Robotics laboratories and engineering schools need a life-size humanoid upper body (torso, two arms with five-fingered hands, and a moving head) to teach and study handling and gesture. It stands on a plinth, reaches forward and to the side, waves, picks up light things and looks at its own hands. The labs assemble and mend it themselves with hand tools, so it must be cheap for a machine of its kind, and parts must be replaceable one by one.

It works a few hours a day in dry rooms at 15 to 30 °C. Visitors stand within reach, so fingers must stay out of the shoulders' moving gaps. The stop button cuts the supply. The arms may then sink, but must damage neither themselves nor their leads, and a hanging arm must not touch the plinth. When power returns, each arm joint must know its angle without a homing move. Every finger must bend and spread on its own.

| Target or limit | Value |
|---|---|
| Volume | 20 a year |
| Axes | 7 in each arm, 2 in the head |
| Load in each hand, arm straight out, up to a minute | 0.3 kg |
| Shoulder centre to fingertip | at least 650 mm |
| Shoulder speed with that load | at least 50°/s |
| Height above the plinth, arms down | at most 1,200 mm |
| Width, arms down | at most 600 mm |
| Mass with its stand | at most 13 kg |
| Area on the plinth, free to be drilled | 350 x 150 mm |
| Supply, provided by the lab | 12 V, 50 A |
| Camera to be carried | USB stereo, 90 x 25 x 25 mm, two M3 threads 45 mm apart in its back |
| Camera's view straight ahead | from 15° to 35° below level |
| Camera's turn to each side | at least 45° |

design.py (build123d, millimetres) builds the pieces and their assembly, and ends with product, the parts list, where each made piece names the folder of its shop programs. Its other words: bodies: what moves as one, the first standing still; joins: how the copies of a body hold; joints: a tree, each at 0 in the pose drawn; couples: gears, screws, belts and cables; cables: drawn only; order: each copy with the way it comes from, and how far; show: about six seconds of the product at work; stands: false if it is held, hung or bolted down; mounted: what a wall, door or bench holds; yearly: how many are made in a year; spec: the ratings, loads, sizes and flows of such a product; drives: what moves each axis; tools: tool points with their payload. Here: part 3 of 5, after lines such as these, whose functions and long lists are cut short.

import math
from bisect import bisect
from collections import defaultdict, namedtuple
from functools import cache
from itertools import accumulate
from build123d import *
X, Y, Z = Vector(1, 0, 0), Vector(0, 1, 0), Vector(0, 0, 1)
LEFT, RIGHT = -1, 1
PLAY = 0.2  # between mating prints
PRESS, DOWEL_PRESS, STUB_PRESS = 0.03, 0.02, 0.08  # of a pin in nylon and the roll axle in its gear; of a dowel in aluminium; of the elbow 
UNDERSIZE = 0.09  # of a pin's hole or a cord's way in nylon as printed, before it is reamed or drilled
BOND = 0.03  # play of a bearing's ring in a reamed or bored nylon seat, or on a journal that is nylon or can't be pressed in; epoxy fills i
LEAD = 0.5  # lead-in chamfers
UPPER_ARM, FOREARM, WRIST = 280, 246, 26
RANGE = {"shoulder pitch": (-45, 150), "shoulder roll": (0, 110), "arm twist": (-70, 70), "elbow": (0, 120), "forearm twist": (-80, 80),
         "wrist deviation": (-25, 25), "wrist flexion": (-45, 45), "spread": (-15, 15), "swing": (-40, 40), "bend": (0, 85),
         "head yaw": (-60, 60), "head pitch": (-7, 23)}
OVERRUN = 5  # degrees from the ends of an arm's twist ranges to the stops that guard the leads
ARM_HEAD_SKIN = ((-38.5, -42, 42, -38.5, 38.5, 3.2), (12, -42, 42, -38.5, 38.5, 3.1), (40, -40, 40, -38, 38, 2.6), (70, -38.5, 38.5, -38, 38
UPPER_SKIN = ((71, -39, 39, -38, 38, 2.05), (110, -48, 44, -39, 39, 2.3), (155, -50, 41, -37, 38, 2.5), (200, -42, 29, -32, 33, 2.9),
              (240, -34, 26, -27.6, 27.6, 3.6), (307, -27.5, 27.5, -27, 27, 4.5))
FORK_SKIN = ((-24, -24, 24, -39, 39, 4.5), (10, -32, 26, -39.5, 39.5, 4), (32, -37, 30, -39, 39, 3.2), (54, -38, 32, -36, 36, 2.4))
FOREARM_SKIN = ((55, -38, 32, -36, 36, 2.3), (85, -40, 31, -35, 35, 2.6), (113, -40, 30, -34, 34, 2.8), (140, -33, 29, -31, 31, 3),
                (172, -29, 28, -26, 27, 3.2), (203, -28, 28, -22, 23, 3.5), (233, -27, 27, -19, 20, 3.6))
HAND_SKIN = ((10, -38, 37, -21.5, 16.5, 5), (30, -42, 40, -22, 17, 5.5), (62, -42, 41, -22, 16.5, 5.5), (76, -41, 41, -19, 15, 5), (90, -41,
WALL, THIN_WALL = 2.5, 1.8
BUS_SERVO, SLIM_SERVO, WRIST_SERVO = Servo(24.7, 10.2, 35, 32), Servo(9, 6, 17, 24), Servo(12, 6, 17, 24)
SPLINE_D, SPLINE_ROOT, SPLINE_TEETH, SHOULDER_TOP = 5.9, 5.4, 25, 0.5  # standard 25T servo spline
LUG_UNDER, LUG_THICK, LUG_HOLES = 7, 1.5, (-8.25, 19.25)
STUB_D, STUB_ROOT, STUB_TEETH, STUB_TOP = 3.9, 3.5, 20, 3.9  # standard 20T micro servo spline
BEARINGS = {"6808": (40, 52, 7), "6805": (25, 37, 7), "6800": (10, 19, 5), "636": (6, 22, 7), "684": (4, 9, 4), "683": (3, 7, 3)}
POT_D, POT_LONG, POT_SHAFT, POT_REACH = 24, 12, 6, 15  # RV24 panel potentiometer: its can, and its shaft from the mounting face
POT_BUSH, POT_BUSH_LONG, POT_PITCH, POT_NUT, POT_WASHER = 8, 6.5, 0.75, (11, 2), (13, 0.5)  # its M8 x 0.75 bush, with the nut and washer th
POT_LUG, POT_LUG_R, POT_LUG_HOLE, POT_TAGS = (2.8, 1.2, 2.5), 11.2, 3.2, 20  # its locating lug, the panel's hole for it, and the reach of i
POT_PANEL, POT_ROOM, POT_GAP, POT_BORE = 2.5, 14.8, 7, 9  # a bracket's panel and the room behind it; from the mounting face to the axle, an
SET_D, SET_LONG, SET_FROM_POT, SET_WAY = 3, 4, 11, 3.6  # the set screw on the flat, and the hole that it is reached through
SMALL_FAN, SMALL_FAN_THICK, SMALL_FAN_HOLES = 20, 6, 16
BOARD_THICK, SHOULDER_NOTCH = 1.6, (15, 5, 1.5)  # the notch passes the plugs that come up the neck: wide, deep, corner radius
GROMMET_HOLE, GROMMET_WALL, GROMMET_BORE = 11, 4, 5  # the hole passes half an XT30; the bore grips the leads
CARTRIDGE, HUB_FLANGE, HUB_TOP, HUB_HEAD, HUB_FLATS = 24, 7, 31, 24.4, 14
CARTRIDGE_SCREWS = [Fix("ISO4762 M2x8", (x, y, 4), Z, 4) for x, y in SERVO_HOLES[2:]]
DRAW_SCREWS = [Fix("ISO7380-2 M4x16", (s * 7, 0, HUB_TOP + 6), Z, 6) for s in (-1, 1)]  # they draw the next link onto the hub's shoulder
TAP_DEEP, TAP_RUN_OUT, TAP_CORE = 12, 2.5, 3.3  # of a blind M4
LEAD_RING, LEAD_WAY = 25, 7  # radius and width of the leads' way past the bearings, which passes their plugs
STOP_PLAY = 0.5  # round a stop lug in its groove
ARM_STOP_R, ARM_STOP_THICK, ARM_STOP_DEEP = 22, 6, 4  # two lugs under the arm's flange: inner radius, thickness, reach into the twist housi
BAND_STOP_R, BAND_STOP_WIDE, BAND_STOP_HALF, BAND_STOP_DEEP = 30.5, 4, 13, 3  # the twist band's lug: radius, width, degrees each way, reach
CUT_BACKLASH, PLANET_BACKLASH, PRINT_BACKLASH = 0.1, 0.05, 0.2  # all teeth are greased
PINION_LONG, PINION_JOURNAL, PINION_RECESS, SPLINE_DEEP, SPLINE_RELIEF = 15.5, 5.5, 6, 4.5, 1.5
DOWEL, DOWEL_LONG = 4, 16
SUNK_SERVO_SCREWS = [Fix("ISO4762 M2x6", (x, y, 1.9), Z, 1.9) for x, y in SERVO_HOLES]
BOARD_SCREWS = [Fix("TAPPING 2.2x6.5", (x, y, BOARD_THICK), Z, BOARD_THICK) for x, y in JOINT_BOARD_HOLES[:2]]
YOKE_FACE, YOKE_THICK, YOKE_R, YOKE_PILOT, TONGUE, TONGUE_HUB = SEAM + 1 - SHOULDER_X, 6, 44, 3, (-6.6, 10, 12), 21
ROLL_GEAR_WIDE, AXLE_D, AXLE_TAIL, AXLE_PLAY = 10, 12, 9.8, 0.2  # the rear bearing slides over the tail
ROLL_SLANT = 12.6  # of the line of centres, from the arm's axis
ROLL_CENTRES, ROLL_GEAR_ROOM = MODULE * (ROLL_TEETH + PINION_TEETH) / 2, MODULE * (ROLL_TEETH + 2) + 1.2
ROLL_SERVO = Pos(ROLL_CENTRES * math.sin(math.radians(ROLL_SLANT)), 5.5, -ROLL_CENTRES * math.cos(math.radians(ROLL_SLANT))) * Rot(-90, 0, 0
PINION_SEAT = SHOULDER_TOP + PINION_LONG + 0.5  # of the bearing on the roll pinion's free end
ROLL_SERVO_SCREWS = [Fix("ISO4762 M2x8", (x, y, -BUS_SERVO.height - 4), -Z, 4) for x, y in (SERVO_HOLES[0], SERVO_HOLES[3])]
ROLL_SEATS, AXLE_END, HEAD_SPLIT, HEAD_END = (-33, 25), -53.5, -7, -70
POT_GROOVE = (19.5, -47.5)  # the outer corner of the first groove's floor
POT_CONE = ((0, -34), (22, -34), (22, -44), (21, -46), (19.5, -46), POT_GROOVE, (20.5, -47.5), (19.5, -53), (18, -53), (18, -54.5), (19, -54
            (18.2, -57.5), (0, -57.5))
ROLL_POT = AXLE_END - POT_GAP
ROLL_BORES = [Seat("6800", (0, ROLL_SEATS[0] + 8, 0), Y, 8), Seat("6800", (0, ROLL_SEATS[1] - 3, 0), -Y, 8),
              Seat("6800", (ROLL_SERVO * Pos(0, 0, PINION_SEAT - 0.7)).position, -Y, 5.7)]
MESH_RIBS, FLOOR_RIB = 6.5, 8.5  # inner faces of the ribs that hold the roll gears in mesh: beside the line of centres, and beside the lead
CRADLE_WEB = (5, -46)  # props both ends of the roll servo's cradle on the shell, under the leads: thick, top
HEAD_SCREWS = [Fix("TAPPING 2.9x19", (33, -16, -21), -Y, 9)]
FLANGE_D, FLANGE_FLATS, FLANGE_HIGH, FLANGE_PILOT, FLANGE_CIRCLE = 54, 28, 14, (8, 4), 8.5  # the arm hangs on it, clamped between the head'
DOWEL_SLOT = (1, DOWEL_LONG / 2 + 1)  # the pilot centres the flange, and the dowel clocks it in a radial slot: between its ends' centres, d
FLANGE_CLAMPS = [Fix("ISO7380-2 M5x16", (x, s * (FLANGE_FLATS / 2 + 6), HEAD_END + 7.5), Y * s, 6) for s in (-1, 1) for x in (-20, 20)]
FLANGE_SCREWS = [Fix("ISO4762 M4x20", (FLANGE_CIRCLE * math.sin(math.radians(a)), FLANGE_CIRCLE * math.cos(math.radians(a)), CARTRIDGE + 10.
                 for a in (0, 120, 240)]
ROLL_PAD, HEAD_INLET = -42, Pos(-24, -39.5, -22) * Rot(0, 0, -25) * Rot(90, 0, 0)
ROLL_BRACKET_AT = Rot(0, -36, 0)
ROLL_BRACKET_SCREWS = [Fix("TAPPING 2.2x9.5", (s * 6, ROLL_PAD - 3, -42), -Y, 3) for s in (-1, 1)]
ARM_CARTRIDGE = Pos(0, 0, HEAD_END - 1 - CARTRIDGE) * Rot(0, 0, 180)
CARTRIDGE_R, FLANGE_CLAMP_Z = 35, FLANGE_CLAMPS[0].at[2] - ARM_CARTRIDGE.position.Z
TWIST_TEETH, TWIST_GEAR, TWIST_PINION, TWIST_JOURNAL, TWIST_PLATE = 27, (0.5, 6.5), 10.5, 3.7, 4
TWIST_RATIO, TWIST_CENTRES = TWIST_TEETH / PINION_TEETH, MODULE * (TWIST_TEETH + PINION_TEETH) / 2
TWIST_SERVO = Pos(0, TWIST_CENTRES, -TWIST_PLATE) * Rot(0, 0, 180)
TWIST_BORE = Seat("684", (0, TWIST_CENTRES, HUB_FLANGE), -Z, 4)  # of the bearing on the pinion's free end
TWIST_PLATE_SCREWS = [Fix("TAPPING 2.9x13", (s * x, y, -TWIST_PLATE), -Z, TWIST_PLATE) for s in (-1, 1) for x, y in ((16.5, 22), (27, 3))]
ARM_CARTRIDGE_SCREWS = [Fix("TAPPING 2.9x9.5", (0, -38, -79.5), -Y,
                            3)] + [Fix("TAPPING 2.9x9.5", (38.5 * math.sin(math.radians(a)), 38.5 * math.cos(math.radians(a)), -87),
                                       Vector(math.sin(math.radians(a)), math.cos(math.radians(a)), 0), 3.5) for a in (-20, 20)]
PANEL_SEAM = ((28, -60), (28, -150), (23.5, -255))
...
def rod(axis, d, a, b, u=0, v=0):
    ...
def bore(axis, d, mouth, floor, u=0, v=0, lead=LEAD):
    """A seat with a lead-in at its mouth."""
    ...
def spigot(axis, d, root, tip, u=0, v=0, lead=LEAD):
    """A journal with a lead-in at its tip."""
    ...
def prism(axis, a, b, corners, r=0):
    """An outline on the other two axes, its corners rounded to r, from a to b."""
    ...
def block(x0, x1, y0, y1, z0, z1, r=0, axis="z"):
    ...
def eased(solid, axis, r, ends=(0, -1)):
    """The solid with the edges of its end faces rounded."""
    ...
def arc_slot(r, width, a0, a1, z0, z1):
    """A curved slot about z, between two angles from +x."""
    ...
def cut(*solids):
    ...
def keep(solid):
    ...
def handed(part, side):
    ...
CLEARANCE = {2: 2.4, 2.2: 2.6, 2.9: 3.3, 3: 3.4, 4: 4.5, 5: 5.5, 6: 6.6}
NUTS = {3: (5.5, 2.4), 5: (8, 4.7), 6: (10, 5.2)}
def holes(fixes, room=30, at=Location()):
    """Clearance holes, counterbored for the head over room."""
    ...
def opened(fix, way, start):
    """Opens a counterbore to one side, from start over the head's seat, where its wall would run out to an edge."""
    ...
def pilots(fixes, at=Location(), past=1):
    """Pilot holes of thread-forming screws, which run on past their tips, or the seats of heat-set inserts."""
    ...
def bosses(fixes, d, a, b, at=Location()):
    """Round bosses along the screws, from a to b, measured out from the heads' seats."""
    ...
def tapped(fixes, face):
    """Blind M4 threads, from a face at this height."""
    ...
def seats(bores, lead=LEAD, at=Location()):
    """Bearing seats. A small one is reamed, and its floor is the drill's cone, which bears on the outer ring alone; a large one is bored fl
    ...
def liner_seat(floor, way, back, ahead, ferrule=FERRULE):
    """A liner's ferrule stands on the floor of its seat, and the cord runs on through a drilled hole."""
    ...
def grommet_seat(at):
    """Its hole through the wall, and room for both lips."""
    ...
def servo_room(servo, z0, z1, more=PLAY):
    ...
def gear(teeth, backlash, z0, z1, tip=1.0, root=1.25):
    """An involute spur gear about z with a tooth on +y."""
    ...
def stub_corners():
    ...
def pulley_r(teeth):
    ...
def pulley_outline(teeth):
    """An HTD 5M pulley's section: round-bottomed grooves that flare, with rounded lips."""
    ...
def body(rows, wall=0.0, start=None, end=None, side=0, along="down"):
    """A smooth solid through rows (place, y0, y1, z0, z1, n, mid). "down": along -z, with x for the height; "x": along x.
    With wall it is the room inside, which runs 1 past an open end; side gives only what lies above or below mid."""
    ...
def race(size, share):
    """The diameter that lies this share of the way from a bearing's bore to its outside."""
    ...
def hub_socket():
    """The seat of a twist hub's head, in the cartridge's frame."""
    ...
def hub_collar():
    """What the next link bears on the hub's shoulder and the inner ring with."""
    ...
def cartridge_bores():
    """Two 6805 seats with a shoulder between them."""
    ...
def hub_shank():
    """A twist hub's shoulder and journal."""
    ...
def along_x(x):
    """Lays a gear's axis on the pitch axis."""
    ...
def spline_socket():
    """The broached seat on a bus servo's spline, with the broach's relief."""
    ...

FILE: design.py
@cache
def arm_head():
    """Both halves of the arm's head as one shell, with what is inside them."""
    ends, (rear, front), (_, outside, wide) = dict(start=(38.5, "y")), ROLL_SEATS, BEARINGS["6800"]
    with BuildPart() as inside:
        # floor, and the block round the arm's flange
        add([block(-50, 50, -50, 50, HEAD_END - 2, HEAD_END + 3), block(-50, 50, -20, 20, HEAD_END, HEAD_END + FLANGE_HIGH + 3)])
        add([rod("y", 27, front - 3, 50), rod("y", 27, -50, rear + wide + 3), ROLL_SERVO * rod("z", 25, PINION_SEAT - 0.7, 45)])  # bearing bosses
        add([ROLL_SERVO * servo_room(BUS_SERVO, HEAD_SPLIT - 5.5, 0, 2.6), *bosses(ROLL_SERVO_SCREWS, 7, -4, 16, ROLL_SERVO),
             *bosses(ROLL_BRACKET_SCREWS, 6, 0, -13, ROLL_BRACKET_AT)])  # cradle of the roll servo
        add([*bosses(HEAD_SCREWS, 9, -25, 30)])
        # ribs that tie the pinion's boss to the axle's and to the floor, and the cradle to the shell
        add([Rot(0, -ROLL_SLANT, 0) * block(s * MESH_RIBS, s * (MESH_RIBS + WALL), front - 3, 50, -ROLL_CENTRES, 0) for s in (-1, 1)])
        add([block(FLOOR_RIB, FLOOR_RIB + WALL, front - 3, 50, HEAD_END, -ROLL_CENTRES),
             block(-50, 50, ROLL_SERVO.position.Y - CRADLE_WEB[0], ROLL_SERVO.position.Y, HEAD_END, CRADLE_WEB[1])])
    with BuildPart() as head:
        add([body(ARM_HEAD_SKIN, **ends), ROLL_BRACKET_AT * block(-10, 10, ROLL_PAD, -18, -47, -20, 4, "y")])  # with the pad of the bracket
        cut(body(ARM_HEAD_SKIN, WALL, **ends) - inside.part)
        cut(block(0, 50, -30, 30, 11.2, 12) - body(ARM_HEAD_SKIN, 0.3, **ends), rod("y", 2.5, -50, -25, 32, 8))  # seam across the shoulder, and the hole at its end
        add([turned("y", POT_CONE), HEAD_INLET * rod("z", GROMMET_HOLE + 7, -GROMMET_WALL, 0)])
        cut(spigot("y", ROLL_GEAR_ROOM, TONGUE[1] - 0.5, TONGUE[1] + ROLL_GEAR_WIDE + 0.8, lead=0.7))  # room for the gear
        cut(prism("y", HEAD_SPLIT - 0.4, TONGUE[1] + 0.6, [(0, -13), (-60, -17), (-60, 60), (45, 60), (12, -5)]))  # slot that the yoke's tongue swings in
        cut(ROLL_SERVO * servo_room(BUS_SERVO, -BUS_SERVO.height, 0), ROLL_SERVO * rod("z", outside + 1, 0, PINION_SEAT - 0.7))
        cut(*seats(ROLL_BORES), rod("y", 16, -70, rear))  # bearing seats
        cut(block(-FLANGE_D / 2 - PLAY, FLANGE_D / 2 + PLAY, -FLANGE_FLATS / 2, FLANGE_FLATS / 2, HEAD_END - 2, HEAD_END + FLANGE_HIGH))
        cut(block(-8, 8, LEAD_RING - 3.8, LEAD_RING + 3.8, HEAD_END - 1, HEAD_END + 4, 3), grommet_seat(HEAD_INLET))  # ways of the leads
        cut(*holes(HEAD_SCREWS + FLANGE_CLAMPS), *pilots(HEAD_SCREWS), *pilots(ROLL_BRACKET_SCREWS, ROLL_BRACKET_AT), *holes(ROLL_SERVO_SCREWS, at=ROLL_SERVO))
    return head.part


@cache
def make_arm_head(side):
    if side == LEFT:
        return handed(make_arm_head(RIGHT), side)
    with BuildPart() as head:
        add(arm_head())
        keep(block(-60, 60, HEAD_SPLIT, 60, -90, 60))
        cut(rod("y", ROLL_GEAR_ROOM, HEAD_SPLIT, TONGUE[1]))
    return head.part


@cache
def make_arm_head_cover(side):
    if side == LEFT:
        return handed(make_arm_head_cover(RIGHT), side)
    with BuildPart() as cover:
        add(arm_head())
        keep(block(-60, 60, -90, HEAD_SPLIT - 0.1, -90, 60))
        cut(rod("z", SET_WAY, -22, 0, 0, ROLL_POT + SET_FROM_POT))  # way to the axle's set screw
        cut(block(-SET_WAY / 2, SET_WAY / 2, ROLL_POT + SET_FROM_POT, POT_GROOVE[1] + 0.5, -22, -POT_GROOVE[0]))  # it opens into the groove beside it
        cut(opened(HEAD_SCREWS[0], X, 1.5))
    return cover.part


def pot_panel_holes():
    """In the potentiometer's frame: the slot that its M8 bush slides into from +x, and the hole that its lug then drops into."""
    r = (POT_BUSH + PLAY) / 2
    return [rod("z", 2 * r, -POT_PANEL, 0), block(0, POT_D, -r, r, -POT_PANEL, 0), rod("z", POT_LUG_HOLE, -POT_PANEL, 0, 0, POT_LUG_R)]


def roll_pot_place():
    return Pos(0, ROLL_POT, 0) * Rot(90, 0, 0)


@cache
def make_roll_bracket():
    back = ROLL_POT - POT_ROOM
    with BuildSketch(Plane.XZ) as plate:
        with BuildLine():
            Polyline((-14.5, 0), (-10.5, -31), (10.5, -31), (14.5, 0))
            ThreePointArc((14.5, 0), (0, 14.5), (-14.5, 0))
        make_face()
        fillet(plate.vertices().group_by(Axis.Y)[0], 3)
    with BuildPart() as bracket:
        extrude(Pos(0, back, 0) * plate.sketch, 4.7, dir=-Y)  # shield behind the can
        fillet(bracket.edges().group_by(Axis.Y)[0], 2)
        add([block(-9.5, 9.5, back, ROLL_PAD, -30.5, -24.5, 2.5, "y"), block(-9.5, 9.5, ROLL_PAD - 3, ROLL_PAD, -46.5, -26, 3.5, "y")])  # leg and foot
        extrude(Pos(0, ROLL_POT, 0) * plate.sketch, POT_PANEL, dir=Y)  # panel
        cut(*[roll_pot_place() * hole for hole in pot_panel_holes()], *holes(ROLL_BRACKET_SCREWS))
    return bracket.part

# ---------------------------------------------------------------- upper arm: drawn about the shoulder's centre
@cache
def make_twist_housing():
    back, stop = ARM_CARTRIDGE.inverse(), RANGE["arm twist"][1] + OVERRUN
    with BuildPart() as housing:
        add(spigot("z", 2 * CARTRIDGE_R, CARTRIDGE, 0, lead=1))
        cut(*cartridge_bores(), arc_slot(LEAD_RING, LEAD_WAY, 190, 350, 0, CARTRIDGE), *pilots(ARM_CARTRIDGE_SCREWS, back), *pilots(TWIST_PLATE_SCREWS))
        # room for the gear and the pinion, and the seat of the pinion's bearing
        cut(rod("z", 38.4, 0, HUB_FLANGE - 0.3), rod("z", 18.5, 0, HUB_FLANGE, 0, TWIST_CENTRES), *seats([TWIST_BORE], 0.3))
        # groove of the flange's lugs, whose ends stop the twist
        cut(arc_slot(LEAD_RING, LEAD_WAY, 180 - stop, 360 + stop, CARTRIDGE - ARM_STOP_DEEP - STOP_PLAY, CARTRIDGE))
    return housing.part


@cache
def make_twist_plate():
    """Carries the arm twist's servo."""
    with BuildPart() as plate:
        add(rod("z", 2 * CARTRIDGE_R - 7, -TWIST_PLATE, 0))
        cut(block(-40, 40, -40, -14, -TWIST_PLATE, 0), block(-9.25, 9.25, TWIST_CENTRES - 9.25, 60, -TWIST_PLATE, 0, 9))  # ways of the leads and the pinion
        cut(*holes(TWIST_PLATE_SCREWS, 0), *holes(SUNK_SERVO_SCREWS, 5, TWIST_SERVO))
    return plate.part


@cache
def make_twist_gear():
    """Gear and hub in one: the whole arm hangs on it."""
    with BuildPart() as wheel:
        add([gear(TWIST_TEETH, CUT_BACKLASH, *TWIST_GEAR), *hub_shank(), spigot("z", FLANGE_PILOT[0] - BOND, CARTRIDGE, CARTRIDGE + FLANGE_PILOT[1])])
        cut(*tapped(FLANGE_SCREWS, CARTRIDGE), rod("z", DOWEL - DOWEL_PRESS, 0, CARTRIDGE, 0, -FLANGE_CIRCLE))
    return wheel.part


@cache
def make_arm_flange():
    """Bolted on the twist gear, in the cartridge's frame."""
    top = CARTRIDGE + 1 + FLANGE_HIGH
    with BuildPart() as flange:
        add([spigot("z", FLANGE_D, CARTRIDGE + 1, top), hub_collar()])
        keep(block(-FLANGE_D, FLANGE_D, -FLANGE_FLATS / 2, FLANGE_FLATS / 2, CARTRIDGE, top))
        with BuildSketch(Plane.XY.offset(CARTRIDGE + 1)):  # a stop lug for each way
            Circle(FLANGE_D / 2)
            Circle(ARM_STOP_R, mode=Mode.SUBTRACT)
            Rectangle(2 * FLANGE_D, ARM_STOP_THICK, align=(Align.CENTER, Align.MAX), mode=Mode.INTERSECT)
        extrude(amount=-1 - ARM_STOP_DEEP)
        cut(rod("z", FLANGE_PILOT[0], CARTRIDGE, top), *holes(FLANGE_SCREWS))
        with BuildSketch(Plane.XY.offset(CARTRIDGE)):
            with Locations((0, -FLANGE_CIRCLE)):
                SlotCenterToCenter(DOWEL_SLOT[0], DOWEL, rotation=90)
        extrude(amount=DOWEL_SLOT[1], mode=Mode.SUBTRACT)
        cut(*[rod("y", 5, -FLANGE_D, FLANGE_D, fix.at[0], FLANGE_CLAMP_Z) for fix in FLANGE_CLAMPS[:2]])
    return flange.part


def panel_room(gap):
    """What the red panel takes of the upper arm: outside its seam, and behind its curved front edge."""
    *upper, (last, end) = PANEL_SEAM
    front = [(y - gap, z) for y, z in PANEL_FRONT]
    with BuildPart() as room:
        with BuildSketch(Plane.YZ):
            with BuildLine():
                Spline(*front)
                Polyline(front[-1], (-70, front[-1][1]), (-70, front[0][1]), front[0])
            make_face()
        extrude(amount=70)
        keep(prism("y", -60, 60, [*[(x + gap, z) for x, z in upper], (last + gap, end + gap), (60, end + gap), (60, upper[0][1])]))
    return room.part.solid()


def cover_room(gap):
    return prism("y", -70, 70, [*[(x - gap, z) for x, z in COVER_SEAM], (-60, COVER_SEAM[-1][1]), (-60, COVER_SEAM[0][1])])


@cache
def upper_arm():
    """Frame, red panel, inner cover and elbow plate as one shell, with what is inside them."""
    ends, elbow, top = dict(end=(27.5, "z")), -UPPER_ARM, ARM_CARTRIDGE.position.Z
    (jack_x, jack_y, _), nut, (across, high) = BELT_JACK.at, BELT_JACK.at[2] + BELT_JACK.grip, NUTS[3]
    with BuildPart() as inside:
        add(block(-50, 50, -60, 60, top - 3, -60))  # collar round the twist housing
        # deck that the elbow servo's carriage slides on
        add([block(ELBOW_SERVO_X, ELBOW_SERVO_X + DECK, -60, 60, nut - 3.6, -133), *bosses(CARRIAGE_SCREWS, 9, -BRIDGE_HIGH, -BRIDGE_HIGH - 9, ELBOW_SERVO)])
        add(block(ELBOW_SERVO_X, jack_x + 4, -60, 60, nut - 3.6, nut + 4.4))  # rib of the screw that tightens the belt
        add([block(s * 21, s * 50, y - 4.5, y + 4.5, -107.5, top - 1) for s in (-1, 1) for y in (17, -20)])  # bosses of the upper screws
        # bosses of the lower screws
        add([block(-50, -7, y - math.copysign(3.5, y), math.copysign(60, y), z - 4, z + 4, 3, "x")
             for _, y, z in (fix.at for fix in COVER_SCREWS[2:] + ELBOW_PLATE_SCREWS)])
        add(bosses(COVER_SCREWS[2:] + ELBOW_PLATE_SCREWS, 8.4, -1, 10))  # walls round their heads
        # rib, and the boss of the elbow axle
        add([block(15, 50, -60, 60, -243.5, -236.5), rod("x", 22, STUB_END - 2, 50, 0, elbow), block(20, 50, -60, 60, elbow - 40, PANEL_SEAM[-1][1] - 1)])
        # the elbow plate's bearing boss and the board's bosses
        add([block(-50, COVER_SEAM[-1][0] - 0.1, -60, 60, elbow - 40, elbow + 23), *bosses(BOARD_SCREWS, 5.5, -BOARD_THICK, -12, ARM_BOARD)])
    with BuildPart() as arm:
        add(body(UPPER_SKIN, **ends))
        cut(body(UPPER_SKIN, WALL, **ends) - inside.part)
        cut(bore("z", 2 * CARTRIDGE_R + PLAY, top + CARTRIDGE, top), rod("z", 2 * CARTRIDGE_R - 6, top - TWIST_PLATE - 0.3, top + 1),
            ARM_CARTRIDGE * TWIST_SERVO * servo_room(BUS_SERVO, -5, TWIST_PLATE + CARTRIDGE + 1, 0.5))
        cut(rod("z", CLEARANCE[3], nut - 4, nut + 7, jack_x, jack_y),
            block(jack_x - 3.4, jack_x + 5, jack_y - across / 2 - 0.15, jack_y + across / 2 + 0.15, nut,
                  nut + high + 0.3))  # its hole and the pocket of its nut
        # window that guides the elbow servo
        cut(*[ELBOW_SERVO * Pos(0, s * BELT_TAKE_UP) * servo_room(BUS_SERVO, -10, 1, 0.3) for s in (-1, 1)], *pilots(CARRIAGE_SCREWS, ELBOW_SERVO))
        cut(rod("x", 51, COVER_SEAM[-1][0], BELT_X + 2.5, 0, elbow), block(-4, 3, 12, 26, -179, -165, 3, "x"),
            block(-4, 3, 22, 33, -150, -135, 3, "x"))  # room for the pulley, and two windows for leads
        cut(*seats(ELBOW_BORES[:1]), rod("x", race("6805", 0.7), -40, ELBOW_INNER_SEAT, 0, elbow))  # bearing seat
        # seat of the axle, and the slot of the forearm's lead
        cut(bore("x", ELBOW_STUB, 27.2, STUB_END - 3, 0, elbow), prism("x", 3, 10, [(0, elbow), (-10, elbow - 40), (45, elbow - 40), (45, elbow + 30)]))
        lids = PANEL_SCREWS + COVER_SCREWS + ELBOW_PLATE_SCREWS
        cut(*holes(ARM_CARTRIDGE_SCREWS + lids), *pilots(lids, past=2), *pilots(BOARD_SCREWS, ARM_BOARD))
        cut(*[rod("x", d, -50, -20, y, z) for y, z, d in COVER_VENTS])
    return arm.part


@cache
def make_upper_arm(side):
    if side == LEFT:
        return handed(make_upper_arm(RIGHT), side)
    top = ARM_CARTRIDGE.position.Z
    with BuildPart() as frame:
        add(upper_arm())
        cut(panel_room(0), cover_room(0))
        cut(*[prism("x", 20, 30, [*line, (-15, line[-1][1]), (-15, line[0][1])]) for line in PANEL_LANDS])
        cut(block(-40, 40, -19, 19, top - TWIST_PLATE - 0.3, top))  # where the twist plate's room would run out to an edge on the seams
        # and where the pulley's room would, under the elbow
        cut(block(COVER_SEAM[-1][0], COVER_SEAM[-1][0] + 1.5, -7, 7, -UPPER_ARM - 30, -UPPER_ARM))
    return frame.part


@cache
def make_red_panel(side):
    if side == LEFT:
        return handed(make_red_panel(RIGHT), side)
    with BuildPart() as panel:
        add(upper_arm())
        keep(panel_room(0.1))
        with BuildSketch(Plane.YZ.offset(20)):
            with BuildLine():
                Spline(*PANEL_EDGE)
                Polyline(PANEL_EDGE[-1], (-60, PANEL_EDGE[-1][1]), (-60, PANEL_EDGE[0][1]), PANEL_EDGE[0])
            make_face()
        extrude(amount=30, dir=X, mode=Mode.SUBTRACT)
        with BuildSketch(Plane.YZ.offset(20)):  # round vent, with slats each side of a rib
            with Locations(PANEL_VENT[:2]):
                with GridLocations(22, 7.5, 2, 5):
                    Rectangle(19, 3.5)
                Circle(PANEL_VENT[2] / 2, mode=Mode.INTERSECT)
        extrude(amount=30, mode=Mode.SUBTRACT)
    return panel.part


@cache
def make_inner_cover(side):
    """It carries nothing, and comes off for the board's plugs and the belt's tension."""
    if side == LEFT:
        return handed(make_inner_cover(RIGHT), side)
    with BuildPart() as cover:
        add(upper_arm())
        keep(cover_room(0.1) & block(-60, 0, -70, 70, PLATE_TOP + 0.1, 0))
    return cover.part


@cache
def make_elbow_plate(side):
    """Carries the elbow's inner bearing."""
    if side == LEFT:
        return handed(make_elbow_plate(RIGHT), side)
    with BuildPart() as plate:
        add(upper_arm())
        keep(block(-60, COVER_SEAM[-1][0] - 0.1, -70, 70, COVER_SEAM[-1][1], PLATE_TOP))
    return plate.part


def carriage_slots():
    return [block(x - 1.7, x + 1.7, -1.7 - BELT_TAKE_UP, 1.7 + BELT_TAKE_UP, 0, z, 1.6) for x, _, z in (fix.at for fix in CARRIAGE_SCREWS)]


@cache
def make_carriage():
    """Carries the elbow servo and slides on the deck to tighten the belt; in the servo's frame."""
    half = ((BRIDGE_RADII[1], -15), (BRIDGE_RADII[1], 9), (14.5, 21), (14.5, 33))
    with BuildSketch(Plane.XY.offset(CARRIAGE)) as slot:
        with Locations(BRIDGE_PEGS[1]):
            SlotCenterToCenter(PEG_SLOT, PEG_D + PLAY)
    with BuildPart() as carriage:
        add(prism("z", 0, CARRIAGE, [*half, *[(-x, y) for x, y in half[::-1]]], 3))
        cut(rod("z", PULLEY_HUB + 2, 0, CARRIAGE), *holes(SUNK_SERVO_SCREWS, 5), *carriage_slots(), bore("z", PEG_D + PLAY, CARRIAGE, 0, *BRIDGE_PEGS[0], 0.3))
        extrude(slot.sketch, -CARRIAGE, mode=Mode.SUBTRACT)
        chamfer(carriage.edges(Select.LAST).group_by(Axis.Z)[-1], 0.3)
    return carriage.part


@cache
def make_pulley_bridge():
    """Stands on the carriage, outside the belt, and carries the bearing on the pulley's free end."""
    (inner, outer), leg = BRIDGE_RADII, -5.5
    with BuildPart() as bridge:
        add([rod("z", 2 * outer, CARRIAGE, BRIDGE_HIGH) & block(-outer, outer, leg, outer, 0, BRIDGE_HIGH), rod("z", 25, PULLEY_SEAT, BRIDGE_HIGH + 3)])
        cut(rod("z", 2 * inner, 0, PULLEY_SEAT), block(-inner, inner, -outer, 0, 0, PULLEY_SEAT), *carriage_slots())
        add([spigot("z", PEG_D, CARRIAGE, CARRIAGE - 3, x, y) for x, y in BRIDGE_PEGS])
        cut(*seats([PULLEY_BORE], 0.3), rod("z", race("6800", 0.7), PULLEY_SEAT, BRIDGE_HIGH + 3))
    return bridge.part


@cache
def make_small_pulley():
    """Cut from pulley bar, with a journal on its free end."""
    d, _, wide = BEARINGS["6800"]
    with BuildPart() as pulley:
        extrude(Pos(0, 0, PULLEY_FROM) * pulley_outline(SMALL_TEETH), PULLEY_TO - PULLEY_FROM)
        add([rod("z", PULLEY_HUB, SHOULDER_TOP, PULLEY_SEAT), spigot("z", d, PULLEY_SEAT, PULLEY_SEAT + wide)])
        cut(*[Pos(0, 0, SHOULDER_TOP) * s for s in spline_socket()], rod("z", CLEARANCE[3], 0, PULLEY_SEAT + wide),
            rod("z", PINION_RECESS, PULLEY_SCREW[0].at[2], PULLEY_SEAT + wide))
    return pulley.part


# ---------------------------------------------------------------- elbow: drawn about its axis
def cheek_dowel_holes():
    """Reamed in a jig, in forks and pulleys alike, so that any fork fits any pulley."""
    return [rod("x", CHEEK_DOWEL - PRESS, -50, 0, y, z) for y, z in CHEEK_DOWELS]


@cache
def make_elbow_pulley():
    """Its axis is x; the journal runs in the elbow plate, and is screwed and dowelled to the fork's cheek."""
    r, near, far = pulley_r(LARGE_TEETH), BELT_X + 0.5, BELT_X - BELT_WIDE - 0.5
    with BuildPart() as pulley:
        extrude(along_x(far) * pulley_outline(LARGE_TEETH), near - far)
        # flanges, and the bearing's shoulder
        add([rod("x", 2 * r + 3, near, near + 1.2), rod("x", 2 * r + 3, far - 1, far), rod("x", race("6805", 0.3), ELBOW_INNER_SEAT + 7, far)])
        add(spigot("x", BEARINGS["6805"][0] - BOND, far, -CHEEK))  # journal
        # The dowels carry the torque; their holes run through, so that they can be driven on out of the cheek
        cut(*pilots(CHEEK_SCREWS), *cheek_dowel_holes(), arc_slot(15.5, 6, 0, 360, far + 2, near + 2).moved(along_x(0)))
    return pulley.part


@cache
def make_elbow_axle():
    (d, _, wide), r, stub_r = BEARINGS["6800"], ELBOW_HEAD / 2, (ELBOW_STUB + STUB_PRESS) / 2
    end = ELBOW_POT - POT_GAP
    floor = end - POT_BORE
    with BuildPart() as axle:
        add(turned("z", [(0, STUB_END), (stub_r - LEAD, STUB_END), (stub_r, STUB_END + LEAD), (stub_r, ELBOW_SEAT - 2), (d / 2, ELBOW_SEAT - 1),
                         (d / 2, ELBOW_SEAT + wide),
                         (r, ELBOW_SEAT + wide), (r, end - LEAD), (r - LEAD, end), (0, end)]))
        cut(rod("z", POT_SHAFT, floor, end), rod("y", SET_D, 0, d, 0, ELBOW_POT - SET_FROM_POT))
        cut(rod("z", 4, floor - TAP_DEEP, floor), rod("z", TAP_CORE, STUB_END, floor))  # M4 for a puller
    return axle.part


def fork_hub_place():
    return FOREARM_CARTRIDGE * Rot(0, 0, 90)


@cache
def make_elbow_fork(side):
    if side == LEFT:
        return handed(make_elbow_fork(RIGHT), side)
    clear, fold = 29, math.radians(180 - RANGE["elbow"][1])
    crook = lambda y: (y, -(clear + y * math.cos(fold)) / math.sin(fold))  # where the upper arm lies when the elbow is fully bent
    with BuildPart() as fork:
        add(body(FORK_SKIN, start=(24, "z")))
        add(turned("x", [(0, 34), (21, 34), (21, 41), (18, 45), (0, 45)]))  # boss under the potentiometer
        add([block(30, FORK_PAD, -11, 11, -50, -16, 3, "x"), fork_hub_place() * hub_collar()])
        cut(rod("x", 2 * clear, -CHEEK, CHEEK), prism("x", -CHEEK, CHEEK, [(-60, 40), (-60, -12), (-20, -12), crook(-clear * math.cos(fold)), crook(32),
                (60, crook(32)[1]), (60, 40)]))  # gap between the cheeks
        cut(*seats(ELBOW_BORES[1:]), rod("x", 16, 0, ELBOW_SEAT))  # bearing seat
        cut(fork_hub_place() * hub_socket(), arc_slot(LEAD_RING - 0.5, LEAD_WAY, -115, 63, -FORK_END, -20), block(6, 25, -16, 16, -38, -20, 3),
            block(20, 45, 11.5, 17, -38, -29, 2, "x"))  # the hub's seat and the ways of the leads
        cut(*holes(CHEEK_SCREWS), *cheek_dowel_holes(), *holes(DRAW_SCREWS, 20, fork_hub_place()), *pilots(ELBOW_BRACKET_SCREWS))
        # pocket from below, behind the driven cheek's foot
        cut(body(FORK_SKIN, FORK_WALL) & prism("x", -50, -16, [(-4, -FORK_END - 5), (-4, -36), (-23, -24), (-50, -24), (-50, -FORK_END - 5)], 3))
        # groove of the twist band's lug, whose ends stop the forearm's twist
        stop = RANGE["forearm twist"][1] + OVERRUN + BAND_STOP_HALF
        cut(arc_slot(BAND_STOP_R, BAND_STOP_WIDE + 2 * STOP_PLAY, -90 - stop, -90 + stop, -FORK_END, BAND_STOP_DEEP + STOP_PLAY - FORK_END))
        cut(Rot(0, 0, 52) * rod("x", 4, -50, -30, 0, -47))  # hole at the back
        cut(rod("y", SET_WAY, 0, 25, ELBOW_POT - SET_FROM_POT))  # way to the axle's set screw
    return fork.part


def elbow_pot_place():
    return along_x(ELBOW_POT) * Rot(0, 0, 90)


@cache
def make_elbow_bracket():
    back, front = ELBOW_POT + POT_ROOM, ELBOW_POT - POT_PANEL
    with BuildPart() as bracket:
        add(eased(rod("x", 30, back, back + 3), "x", 2, [-1]))  # shield behind the can
        add(rod("x", 30, front, back) & block(front, back, -6.8, 6.8, POT_D / 2 + 0.4, 20))  # guard
        add(prism("y", -9, 9, [(back + 2, -8), (back + 2, -18), (FORK_PAD + 3, -40.5), (FORK_PAD + 3, -49), (FORK_PAD, -49), (FORK_PAD, -36), (back, -15),
                               (back, -8)]))  # strut and foot
        add([rod("x", 30, front, ELBOW_POT), block(front, ELBOW_POT, -9, 9, -30, 0)])  # panel
        cut(*[elbow_pot_place() * hole for hole in pot_panel_holes()], *holes(ELBOW_BRACKET_SCREWS))
    return bracket.part


# ---------------------------------------------------------------- forearm: drawn about the elbow's axis, x toward the back of the hand
def band_tabs(more):
    """Three tabs of the twist band that reach into the forearm."""
    z0, z1 = -BAND_END - 11 - more, -BAND_END + 1
    return [*[block(s * (21 - more), s * (29 + more), -5 - more, 5 + more, z0, z1) for s in (-1, 1)], block(-5 - more, 5 + more, 19 - more, 25 + more, z0, z1)]


@cache
def make_twist_band():
    with BuildPart() as band:
        add(body(FOREARM_SKIN))
        keep(block(-50, 50, -50, 50, -BAND_END, 0))
        # pockets from below, between the ribs that carry the tabs and the servo
        ribs = [rod("z", BEARINGS["6805"][1] + 2 * BAND_WALL, -BAND_END, 0), block(-50, 50, -5, 5, -BAND_END, 0), block(-5, 5, 0, 50, -BAND_END, 0),
                *[block(s * 6, s * 14.5, -50, 0, -BAND_END, 0) for s in (-1, 1)]]
        cut((body(FOREARM_SKIN, BAND_WALL) & block(-50, 50, -50, 50, -BAND_END, -FORK_END - 1 - BAND_WALL)) - ribs)
        add(band_tabs(0))
        add(arc_slot(BAND_STOP_R, BAND_STOP_WIDE, -90 - BAND_STOP_HALF, -90 + BAND_STOP_HALF, -FORK_END - 2, BAND_STOP_DEEP - FORK_END))  # stop lug
        cut(*[FOREARM_CARTRIDGE * s for s in cartridge_bores() + holes(CARTRIDGE_SCREWS)], *pilots(BAND_SCREWS), rod("z", 37.4, -BAND_END - 12, -BAND_END))
        # way of the lead, one for each arm
        cut(*[arc_slot(LEAD_RING - 0.5, LEAD_WAY, a, b, -BAND_END - 1, -FORK_END) for a, b in (BAND_WAY, (180 - BAND_WAY[1], 180 - BAND_WAY[0]))])
        cut(*[rod("y", 4, -50, -32, s * 15, -65) for s in (-1, 1)])  # holes at the back
    return band.part


def standing(face, y, middle, far, dorsal=False):
    """The place of a small servo that stands across the limb: its output toward the palm or the back, at its far or its near end."""
    offset = (SLIM_SERVO.tail - SLIM_SERVO.nose) / 2
    return Plane((face, y, -middle - (offset if far else -offset)), x_dir=-Y if far != dorsal else Y, z_dir=X if dorsal else -X).location


def forearm_servos():
    return [standing(face, y, middle, k % 2 == 1) for middle, face in FOREARM_ROWS for k, y in enumerate(FOREARM_LANES)]


def wrist_servos():
    return [standing(WRIST_FACE, s * WRIST_LANE, WRIST_ROW, False, True) for s in (1, -1)]


@cache
def forearm():
    """Frame and both lids as one shell, with what is inside them."""
    end, lug = FOREARM_SKIN[-1][0], GIMBAL_LUG
    (_, near), (_, far) = FOREARM_ROWS
    with BuildPart() as inside:
        add([block(-50, 50, -50, 50, -BAND_END - 12, -BAND_END + 2), block(-50, 50, -50, 50, -end - 2, -end + 3)])  # end walls
        (a0, a1), (b0, b1), (c0, c1), (d0, d1) = FOREARM_RIBS
        board = FOREARM_BOARD.position.X - 2.5
        add([block(near + LUG_UNDER, board, -50, 50, -a1, -a0), block(near + LUG_UNDER, board, -50, 50, 0.1 - (b0 + b1) / 2, -b0),
             block(far + LUG_UNDER, board, -50, 50, -b1, -b0)])  # ribs that the finger servos hang between
        # ribs of the wrist servos
        add([block(far + LUG_UNDER, WRIST_FACE - LUG_UNDER, -50, 50, -c1, -c0), block(-3, WRIST_FACE - LUG_UNDER, -50, 50, -d1, -d0)])
        # wall under the wrist's lugs, and the spine from the back lug, between the wrist servos, to both ribs
        add([block(UNDER_SEAM + PLAY, BACK_SEAM - PLAY, -50, 50, -end, WRIST_WALL - end),
             prism("y", -SPINE_HALF, SPINE_HALF, [(-3, -c0), (WRIST_FACE - LUG_UNDER, -c0), (lug, -c1 - 4), (lug, -end), (lug - 5.1, -end), (-3, -d1)])])
        add([*bosses(HAND_BOARD_SCREWS, 5.5, -BOARD_THICK, -9, FOREARM_BOARD), *bosses(BACK_SCREWS[:2], 7, -14, 20), *bosses(BACK_SCREWS[2:], 7, -14, 20),
             *bosses(UNDER_SCREWS, 7, -10, 20)])
        add(SMALL_FAN_AT * block(-12.5, 12.5, -12.5, 12.5, -5, 20, 3))  # well of the fan
    with BuildPart() as arm:
        add(body(FOREARM_SKIN))
        cut(body(FOREARM_SKIN, 2) - inside.part, block(-50, 50, -50, 50, -BAND_END, 0))
        # lugs of the wrist
        add([prism("x", s * (lug - 5.1), s * lug, [(-10, -end + 1), (10, -end + 1), (WRIST_LUG, -FOREARM), (-WRIST_LUG, -FOREARM)]) for s in (-1, 1)])
        add([spigot("x", 2 * WRIST_LUG, s * lug, s * (lug - 5.1), 0, -FOREARM, 1) for s in (-1, 1)])
        cut(*band_tabs(0.1), FOREARM_CARTRIDGE * servo_room(BUS_SERVO, -BUS_SERVO.height - 1, 1, 0.3), block(-26, 26, -22, 19, -BAND_END - 13, -BAND_END, 7))
        cut(block(1.5, 9, -15.5, 13, -a0 - 4.5, -a0 + 1))  # channel of the twist servo's lead
        # ways of the liners, and the eyes of the deviation cords
        cut(prism("z", -end - 1, WRIST_WALL - end, [(5.1 - lug, -13), (lug - 5.1, -22), (lug - 5.1, 22), (5.1 - lug, 13)], 2.5),
            block(2, 14.5, -18.5, -10.5, -end - 1, WRIST_WALL - end, 2.5))
        cut(*[bore("z", EYE_D - UNDERSIZE, -end + 3, -end - 1, DEVIATION_EYE[0], s * DEVIATION_EYE[1], 0.3) for s in (-1, 1)])
        cut(*seats(DEVIATION_BORES, 0.3), rod("x", 7.4, -20, 20, 0, -FOREARM))
        cut(*[s for at in forearm_servos() + wrist_servos() for s in pilots(LUG_SCREWS, at)], *pilots(HAND_BOARD_SCREWS, FOREARM_BOARD))
        cut(*holes(BAND_SCREWS + BACK_SCREWS + UNDER_SCREWS), *pilots(BACK_SCREWS + UNDER_SCREWS))
    return arm.part


def lid_room(seam, out, gap):
    return block(seam + math.copysign(gap, out), out, -50, 50, -FOREARM_SKIN[-1][0] + 3 + gap, -LIDS_FROM - gap)


def comb_seat(k, across):
    """The floor of a liner's seat, for one of the two cords of the forearm's servo k. The first row's cords both pass just over the second row's spools."""
    row, lane = k // 4, FOREARM_LANES[k % 4]
    return Vector(FOREARM_ROWS[row][1] - SPOOL_GROOVES[row and across * lane > 0], COMB_TAPER[row] * lane + across * COMB_PAIR, sum(COMB) / 2)


def flexion_seat(y):
    return Vector(FLEXION_HIGH, y, sum(FLEXION_POST) / 2)

@cache
def make_forearm_frame(side):
    if side == LEFT:
        return handed(make_forearm_frame(RIGHT), side)
    with BuildPart() as frame:
        add(forearm())
        cut(lid_room(BACK_SEAM - PLAY, 50, 0), lid_room(UNDER_SEAM + PLAY, -50, 0) - block(FOREARM_ROWS[0][1] + LUG_UNDER, 0, -21.5, 21.5, -FOREARM_RIBS[1][1],
                -LIDS_FROM - 1))
        cut(Rot(0, 0, -42) * rod("x", 17, 25, 50, 0, -101))  # window at the twist servo's sockets
        cut(Rot(0, 0, 32) * block(25, 50, -3, 3, -108, -93, 2.5, "x"), block(1, 7, -50, -30, -122, -110, 2.5, "y"))  # slots in the front and the back
        # comb and post that the liners stand on, in the planes of the spools, and the rib behind the wrist's lower lug
        edge, end = ((FOREARM_ROWS[1][1] + LUG_UNDER + 1, 23), (-13, 22), (-19.6, 16.1), (-20.6, 14.5)), FOREARM_SKIN[-1][0]
        add([prism("z", *COMB, [*edge, *[(x, -y) for x, y in edge[::-1]]]), block(-3, WRIST_FACE - LUG_UNDER, -26, -8, *FLEXION_POST),
             block(0, FLEXION_HIGH + 2.4, FLEXION_LANES[1] - 2.4, FLEXION_LANES[0] + 2.4, *FLEXION_POST, 2.4),
             block(-14, UNDER_SEAM + 1, -19, 19, 1 - end, WRIST_WALL - end)])
        cut(*[liner_seat(comb_seat(k, s), Z, 3.5, 3.5) for k in range(8) for s in (-1, 1)])
        cut(*[liner_seat(flexion_seat(y), Z, 3.5, 3.5, WRIST_FERRULE) for y in FLEXION_LANES])
    return frame.part


@cache
def make_forearm_back(side):
    if side == LEFT:
        return handed(make_forearm_back(RIGHT), side)
    with BuildPart() as lid:
        add(forearm())
        keep(lid_room(BACK_SEAM - PLAY, 50, 0.1))
        cut(SMALL_FAN_AT * block(-10.2, 10.2, -10.2, 10.2, 0, 30, 1.4), SMALL_FAN_AT * rod("z", SMALL_FAN - 3, -6, 1), *pilots(SMALL_FAN_SCREWS, SMALL_FAN_AT))
        cut(*[block(10, 30, s * 4.5, s * 17.5, -WRIST_ROW - 8, -WRIST_ROW + 13, 3, "x") for s in (-1, 1)])  # windows over the wrist servos
        cut(*[block(10, 30, s * 4.5, s * 19, -FOREARM, 13 - FOREARM_SKIN[-1][0], 2, "x") for s in (-1, 1)])  # and over the wrist's cords
        # slots of the palm's looms and the fan's lead
        cut(*[block(15, 40, s * 19.8, s * 22.2, -WRIST_ROW - 16, -156) for s in (-1, 1)], SMALL_FAN_AT * block(-14, -9, -3.5, 3.5, 0, 5))
        cut(opened(BACK_SCREWS[1], Y, 0))
    return lid.part


@cache
def make_forearm_under(side):
    if side == LEFT:
        return handed(make_forearm_under(RIGHT), side)
    with BuildPart() as lid:
        add(forearm())
        keep(lid_room(UNDER_SEAM + PLAY, -50, 0.1))
        cut(rod("x", 9, -50, -20, -15, -144), rod("x", 5, -50, -15, -13, -204))  # vents
        cut(opened(UNDER_SCREWS[1], Y, 4))
        cut(block(FOREARM_ROWS[0][1] + LUG_UNDER - PLAY, 0, -21.7, 21.7, -FOREARM_RIBS[1][1] - PLAY, -LIDS_FROM))
    return lid.part


def flexion_line(s, back):
    """A point on a flexion cord, so far back from where it meets the palm's drum, and the cord's direction."""
    sin, cos = math.sin(math.radians(WRIST_RUN_OFF)), math.cos(math.radians(WRIST_RUN_OFF))
    way = Vector(s * sin, 0, -cos)
    return Vector(s * WRIST_DRUM * cos, 0, WRIST_DRUM * sin - WRIST) - way * back, way


@cache
def make_gimbal():
    """The hollow wrist block, about the deviation axis; cords and leads pass through its middle."""
    x, y, ring = GIMBAL_X - GIMBAL_WALL, GIMBAL_Y - 5, 18
    with BuildPart() as gimbal:
        for s in (-1, 1):
            add(prism("x", s * x, s * GIMBAL_X, [(-GIMBAL_Y, -ring), (-GIMBAL_Y, 4), (-11, 4.5), (-6, 8), (6, 8), (11, 4.5), (GIMBAL_Y, 4),
                                                 (GIMBAL_Y, -ring)], 2))
            add(prism("y", s * y, s * GIMBAL_Y, [(-GIMBAL_X, -10), (-GIMBAL_X, 2 - ring), (-5, -WRIST - 5.5), (5, -WRIST - 5.5), (GIMBAL_X, 2 - ring),
                                                 (GIMBAL_X, -10)]))
            add([rod("y", 2 * WRIST_LUG, s * y, s * GIMBAL_Y, 0, -WRIST), rod("y", 5.6, s * y, s * PALM_LUG, 0, -WRIST), rod("x", 5.6, s * GIMBAL_LUG, s * GIMBAL_X)])
            # bosses that lengthen the pins' seats
            add([turned("x", [(0, s * GIMBAL_X), (7, s * GIMBAL_X), (5, s * DEVIATION_BOSS), (0, s * DEVIATION_BOSS)]),
                 spigot("y", 8, s * y, s * FLEXION_BOSS, 0, -WRIST)])
            add(prism("y", -3, 3, [(s * (x + 1), -8), (s * 4.8, -8), (s * 6.5, -12.2), (s * (x + 1), -14.7)]))  # seat of a flexion liner
            cut(bore("x", WRIST_PIN - UNDERSIZE, s * DEVIATION_BOSS, s * 5, lead=0.3), bore("y", WRIST_PIN - UNDERSIZE, s * PALM_LUG, s * 10, 0, -WRIST, 0.3),
                liner_seat(*flexion_line(s, FLEXION_BACK), 4, 4, WRIST_FERRULE))
        add(bosses(ANCHOR_SCREWS, 6, 0, -7))
        cut(*pilots(ANCHOR_SCREWS))
    return gimbal.part


@cache
def make_deviation_pin():
    """Its shank is pressed into the wrist block. Its journal slides into a 684 bearing that no anvil could back, and is bonded there."""
    r, journal = WRIST_PIN / 2, (BEARINGS["684"][0] - BOND) / 2
    with BuildPart() as pin:
        add(turned("z", [(0, 0), (journal - PIN_LEAD, 0), (journal, PIN_LEAD), (journal, DEVIATION_JOURNAL), (r, DEVIATION_JOURNAL + PIN_LEAD),
                         (r, WRIST_PIN_LONG - PIN_LEAD), (r - PIN_LEAD, WRIST_PIN_LONG), (0, WRIST_PIN_LONG)]))
    return pin.part


# ---------------------------------------------------------------- hand: drawn about the flexion axis, x toward its back, y toward the thumb
def palm_servos(finger):
    """The knuckle's servo near the wrist, then the spread's."""
    y, rear = FINGERS[finger]
    return standing(PALM_FACE, rear, PALM_ROWS[0], True), standing(PALM_FACE, y, PALM_ROWS[1], False)


def finger_place(finger):
    """A digit's own frame: -z along it, y toward its back."""
    if finger == "thumb":
        return Pos(THUMB_AT) * Rot(0, 0, THUMB_OUT) * Rot(90, 0, 0)
    return Pos(0, FINGERS[finger][0], -KNUCKLE_AT) * Rot(0, 0, -90)


def pin_seat(axis):
    """The hole that a hinge's pin is pressed into, in a tongue or a lug."""
    return bore(axis, FINGER_PIN - UNDERSIZE, TONGUE_OVER / 2, -TONGUE_OVER / 2, lead=0.3)


def cheek_seats(axis, half, z=0):
    """The seats of a hinge's two 683 bearings, in line through the cheeks of a fork."""
    return [bore(axis, BEARINGS["683"][1] + BOND, s * half, s, 0, z, 0.3) for s in (-1, 1)]


def knuckle_lug(root):
    half = FINGER_TONGUE / 2
    return [rod("y", 12, -half, half), block(-6, 6, -half, half, 0, root), rod("y", TONGUE_BOSS, -TONGUE_OVER / 2, TONGUE_OVER / 2)]


def valleys(r):
    """The hollows between the rays on the back of the hand."""
    return [Solid.make_cylinder(r, 84, Plane((27.6, y, -12), z_dir=(-0.125, 0, -1))) for y in (-20, 0, 20)]


@cache
def hand():
    """Palm frame and both covers as one shell, with what is inside them."""
    start, lug, comb = HAND_SKIN[0][0], PALM_LUG, PALM_RIBS[2][1]
    with BuildPart() as inside:
        add([block(PALM_FACE + LUG_UNDER, PALM_TOP, -50, 50, -b, -a) for a, b in PALM_RIBS])  # ribs that the servos hang between
        add([block(-30, 30, -50, 50, -start - 1, -start + 2), block(-30, 30, -50, 50, -comb, -comb + 2.4)])  # end walls
        add([*bosses(PALM_SCREWS, 5, -30, 0), *bosses(PALM_SCREWS, 7, -2.3, 20), *valleys(8 + THIN_WALL)])
    with BuildPart() as shell:
        add(body(HAND_SKIN))
        cut(body(HAND_SKIN, THIN_WALL) - inside.part)
        cut(*valleys(8))
        cut(block(-30, -PALM_SEAM, -50, 50, -100, -comb), block(-30, 9.4, -50, 50, -100, -comb))  # only the back reaches over the knuckles
        for s in (-1, 1):
            # lugs of the wrist
            add([rod("y", 16, s * lug, s * (lug + 5.5)), block(-PALM_SEAM + PLAY, PALM_SEAM - PLAY, s * lug, s * (lug + 5.5), -start - 1, 0)])
        cut(*[block(3, 30, s * 2.2, s * 21, -start - 5, -start + 1, 2, "x") for s in (-1, 1)],
            block(-13, PALM_FACE + LUG_UNDER, 10, 22, -start - 2, -start + 1))  # ways of the liners and looms
        cut(*seats(FLEXION_BORES, 0.3))
        for finger, (y, _) in FINGERS.items():
            add([finger_place(finger) * s for s in knuckle_lug(KNUCKLE_AT - comb + 1)])
            cut(finger_place(finger) * pin_seat("y"), *[s for at in palm_servos(finger) for s in pilots(LUG_SCREWS, at)])
            # ways of the finger's cords
            cut(block(5.5, 8.8, y - 6, y + 6, -comb - 1, -comb + 3), block(-9.5, -4, y - 6.5, y + 6.5, -comb - 1, -comb + 2.5))
        cut(*holes(PALM_SCREWS), *pilots(PALM_SCREWS))
    return shell.part


def hand_slice(x0, x1):
    return block(x0, x1, -50, 50, -110, -HAND_SKIN[0][0] + 0.01)


def back_bosses(play=0):
    return [rod("x", 5 + play, PALM_TOP, PALM_SEAM + 1, *fix.at[1:]) for fix in PALM_SCREWS[1:]]


def post_seat(finger, across):
    """The floor of a liner's seat beside a knuckle's spool; the one toward the hand's middle lies in the plane of the upper half."""
    rear = FINGERS[finger][1]
    return Vector(PALM_FACE - SPOOL_GROOVES[across * rear < 0], rear + across * POST_LANE, sum(PALM_POSTS) / 2)


@cache
def make_palm(side):
    if side == LEFT:
        return handed(make_palm(RIGHT), side)
    core, rim, end = WRIST_DRUM - WRIST_CORD / 2, WRIST_DRUM + 0.8, PLAY + 0.1 - HAND_SKIN[0][0]
    seam, (_, (middle, _), (last, _)) = PALM_SEAM - PLAY, PALM_RIBS
    with BuildPart() as palm:
        add(hand())
        cut(hand_slice(PALM_SEAM, 40), hand_slice(-40, -PALM_SEAM), *back_bosses(2 * PLAY))
        # spine that carries the drum's torque on to all three ribs, between the middle servos
        add(prism("y", -1.9, 1.9, [(-seam, end), (seam, end), (seam, -middle), (PALM_TOP, -last), (PALM_FACE + LUG_UNDER, -last), (-seam, -middle)]))
        add(prism("x", -seam, PALM_TOP, [*PALM_SPINE, *[(-y, z) for y, z in PALM_SPINE[::-1]]]))
        cut(*holes(PALM_SCREWS[:1]))
        # drum of the flexion cords, with a pocket for each one's knot
        add(turned("y", [(0, -1.9), (rim, -1.9), (rim, -0.6), (core, -0.6), (core, 0.6), (rim, 0.6), (rim, 1.9), (0, 1.9)]) & block(-20, 20, -2, 2, end, 20))
        for at in (Rot(0, WRIST_TIE, 0), Rot(0, 180 - WRIST_TIE, 0)):
            cut(at * rod("y", 2.4, -2, 2, core - 1.6), at * block(core - 1.6, rim, -0.6, 0.6, -0.5, 0.5))
        # posts that the knuckles' liners stand on, between the servos' lugs
        for finger, (_, rear) in FINGERS.items():
            for s in (-1, 1):
                add(block(post_seat(finger, s).X - 2, 0, rear + s * (SLIM_SERVO.width / 2 + PLAY), rear + s * (POST_LANE + 2.2), *PALM_POSTS))
                cut(liner_seat(post_seat(finger, s), Z, 3.5, 3.5))
    return palm.part


@cache
def make_hand_back(side):
    if side == LEFT:
        return handed(make_hand_back(RIGHT), side)
    with BuildPart() as cover:
        add(hand())
        keep(hand_slice(PALM_SEAM, 40) + back_bosses())
    return cover.part


def swing_seat(across):
    """The floor of a swing liner's seat, and its cord's direction."""
    return (SWING_SEATS * Pos(0, across * SWING_PAIR)).position, Plane(SWING_SEATS).x_dir


@cache
def make_palm_cover(side):
    """With the lug that the thumb swings on."""
    if side == LEFT:
        return handed(make_palm_cover(RIGHT), side)
    (x, y, z), half = THUMB_AT, FINGER_TONGUE / 2
    with BuildPart() as cover:
        add(hand())
        keep(hand_slice(-40, -PALM_SEAM))
        add([rod("z", 12, z - half, z + half, x, y), block(x, -20.4, y - 6, y + 6, z - half, z + half),
             rod("z", TONGUE_BOSS, z - TONGUE_OVER / 2, z + TONGUE_OVER / 2, x, y)])
        add(SWING_SEATS * block(-2.3, 1.8, -3.6, 3.6, -1.9, 1.9))  # seats of the swing's liners
        cut(*[liner_seat(*swing_seat(s), 5.5, 4.5) for s in (-1, 1)])
        # ways of the other liners, and the pin's hole
        cut(block(-25, -18, 13, 27, z + half + 1.5, z + 9.5), block(-25, -18, 15, 25, z - half - 3.4, z - 10), finger_place("thumb") * pin_seat("y"))
        cut(palm_servos("index")[1] * rod("z", 2 * (SPOOL_R + PLAY), 0, SPOOL_TO + PLAY))  # room for the outermost spool
    return cover.part


def spool_half(upper):
    """A half with its cord's groove and its square face teeth. The cord goes in through a radial hole, and its knot lies in the pocket behind it."""
    way, groove, crest = -1 if upper else 1, SPOOL_GROOVES[upper], CORD_R * TOOTH_SLOPE
    gap = Pos(0, 0, SPOOL_PLANE) * Rot(0, way * math.degrees(TOOTH_SLOPE), 0) * prism("x", 1, SPOOL_R + 1, [(0, 0), (0.4, 0.4 * way), (-0.4, 0.4 * way)])
    with BuildPart() as half:
        add(rod("z", 2 * SPOOL_R, SPOOL_TO if upper else SPOOL_FROM, SPOOL_PLANE + way * crest))
        cut(arc_slot(CORD_R - CORD_D / 2 + 1, 2, 0, 360, groove - SPOOL_GROOVE / 2, groove + SPOOL_GROOVE / 2))
        cut(rod("z", SPOOL_BORE if upper else STUB_ROOT - 0.2, SPOOL_FROM, SPOOL_TO))
        with PolarLocations(0, SPOOL_TEETH, upper * 180 / SPOOL_TEETH):
            add(gap, mode=Mode.SUBTRACT)
        for s in (-1, 1):
            cut(rod("z", SPOOL_POCKET, SPOOL_FROM, SPOOL_TO, s * SPOOL_POCKET_R), rod("x", SPOOL_HOLE, s * SPOOL_POCKET_R, s * CORD_R, 0, groove))
    return half.part


@cache
def make_spool():
    """The lower half, on the servo's spline."""
    with BuildPart() as spool:
        add(spool_half(False))
        cut(prism("z", SPOOL_FROM, SPOOL_TO, stub_corners()))
    return spool.part


@cache
def make_take_up():
    """The upper half. With the screw eased, a pin spanner clicks it round until the loop is taut; the lower half keeps the joint's zero."""
    with BuildPart() as spool:
        add(spool_half(True))
        cut(*[rod("z", SPOOL_POCKET, SPOOL_FROM, SPOOL_TO, 0, s * SPOOL_POCKET_R) for s in (-1, 1)])  # for the spanner
    return spool.part


@cache
def make_ferrule(size):
    """It spreads the thrust of a liner's coil over the floor of its seat."""
    with BuildPart() as cup:
        add(rod("z", size.d, 0, FERRULE_LONG))
        cut(rod("z", size.bore, FERRULE_FLOOR, FERRULE_LONG), rod("z", size.hole, 0, FERRULE_FLOOR))
    return cup.part


def fork(length):
    """The slot and the bearing seats at a link's far end."""
    return [block(-FINGER_SLOT / 2, FINGER_SLOT / 2, -10, 10, -length - 10, -length + FINGER_STEP), *cheek_seats("x", FINGER_WIDE / 2, -length)]


def tongue():
    half = FINGER_TONGUE / 2
    drum = turned("x", [(0, -half), (FINGER_R - 0.3, -half), (FINGER_R, 0.3 - half), (FINGER_R, -CORD_WAY / 2), (DRUM_CORE, -CORD_WAY / 2),
                        (DRUM_CORE, CORD_WAY / 2), (FINGER_R, CORD_WAY / 2), (FINGER_R, half - 0.3), (FINGER_R - 0.3, half), (0, half)])
    return [drum, block(-half, half, 0.75 - TUNNEL, TUNNEL - 0.75, -FINGER_STEP - 1, 0), rod("x", TONGUE_BOSS, -TONGUE_OVER / 2, TONGUE_OVER / 2)]


def knot_pocket(lanes=(0,)):
    """A hinge's cords are knotted at the far side of its drum, so they lie on it through the whole bend and one gives what the other takes."""
    slits = [block(x - CORD_SLIT / 2, x + CORD_SLIT / 2, -10, 10, -FINGER_STEP - 1.1, 0) - rod("x", 2 * DRUM_CORE, -3, 3) for x in lanes]
    return [*slits, rod("x", KNOT, -FINGER_TONGUE / 2, FINGER_TONGUE / 2, 0, -DRUM_CORE - KNOT / 2 - 0.1)]


def link_seats(length):
    """The floors of the next hinge's two liner seats, and their cords' directions: along the back, and slanting through the link to the drum's underside."""
    slant = Vector(0, -math.sin(DIVE_SLOPE), -math.cos(DIVE_SLOPE))
    return {1: (Vector(0, BACK_SEAT, FINGER_STEP + 1.2 - length), -Z), -1: (Vector(0, TUNNEL, DIVE - length) + slant * 7, slant)}


def liner_ways(length):
    """A groove along the back, under a bridge if the link is long, up to the seats; two holes beside these pass the liners of a further hinge."""
    half, low, stop = LINER_LANE + 1.1, TUNNEL - LINER_HOLE / 2, length - FINGER_STEP - 3.2
    ends = (FINGER_STEP - 0.5, BRIDGE - 1.5, BRIDGE + 1.5, stop) if stop > 2 * BRIDGE else (FINGER_STEP - 0.5, stop)
    grooves = [block(-half, half, low, 10, -b, -a) for a, b in zip(ends[::2], ends[1::2])]
    return [*grooves, block(-half, half, low, TUNNEL + LINER_HOLE / 2, -stop, -ends[0]),
            *[rod("z", LINER_HOLE - UNDERSIZE, -length, -stop, s * LINER_LANE, TUNNEL) for s in (-1, 1)],
            liner_seat(*link_seats(length)[1], 5, 2), liner_seat(*link_seats(length)[-1], 7.5, 4.5)]


def coupling_line(s):
    """Where a coupling cord enters and leaves the middle link."""
    rise = (MIDDLE / 2 - FINGER_STEP) * math.tan(COUPLING_SLOPE)
    return Vector(s * COUPLING_X[0], s * rise, -FINGER_STEP), Vector(s * COUPLING_X[1], -s * rise, FINGER_STEP - MIDDLE)
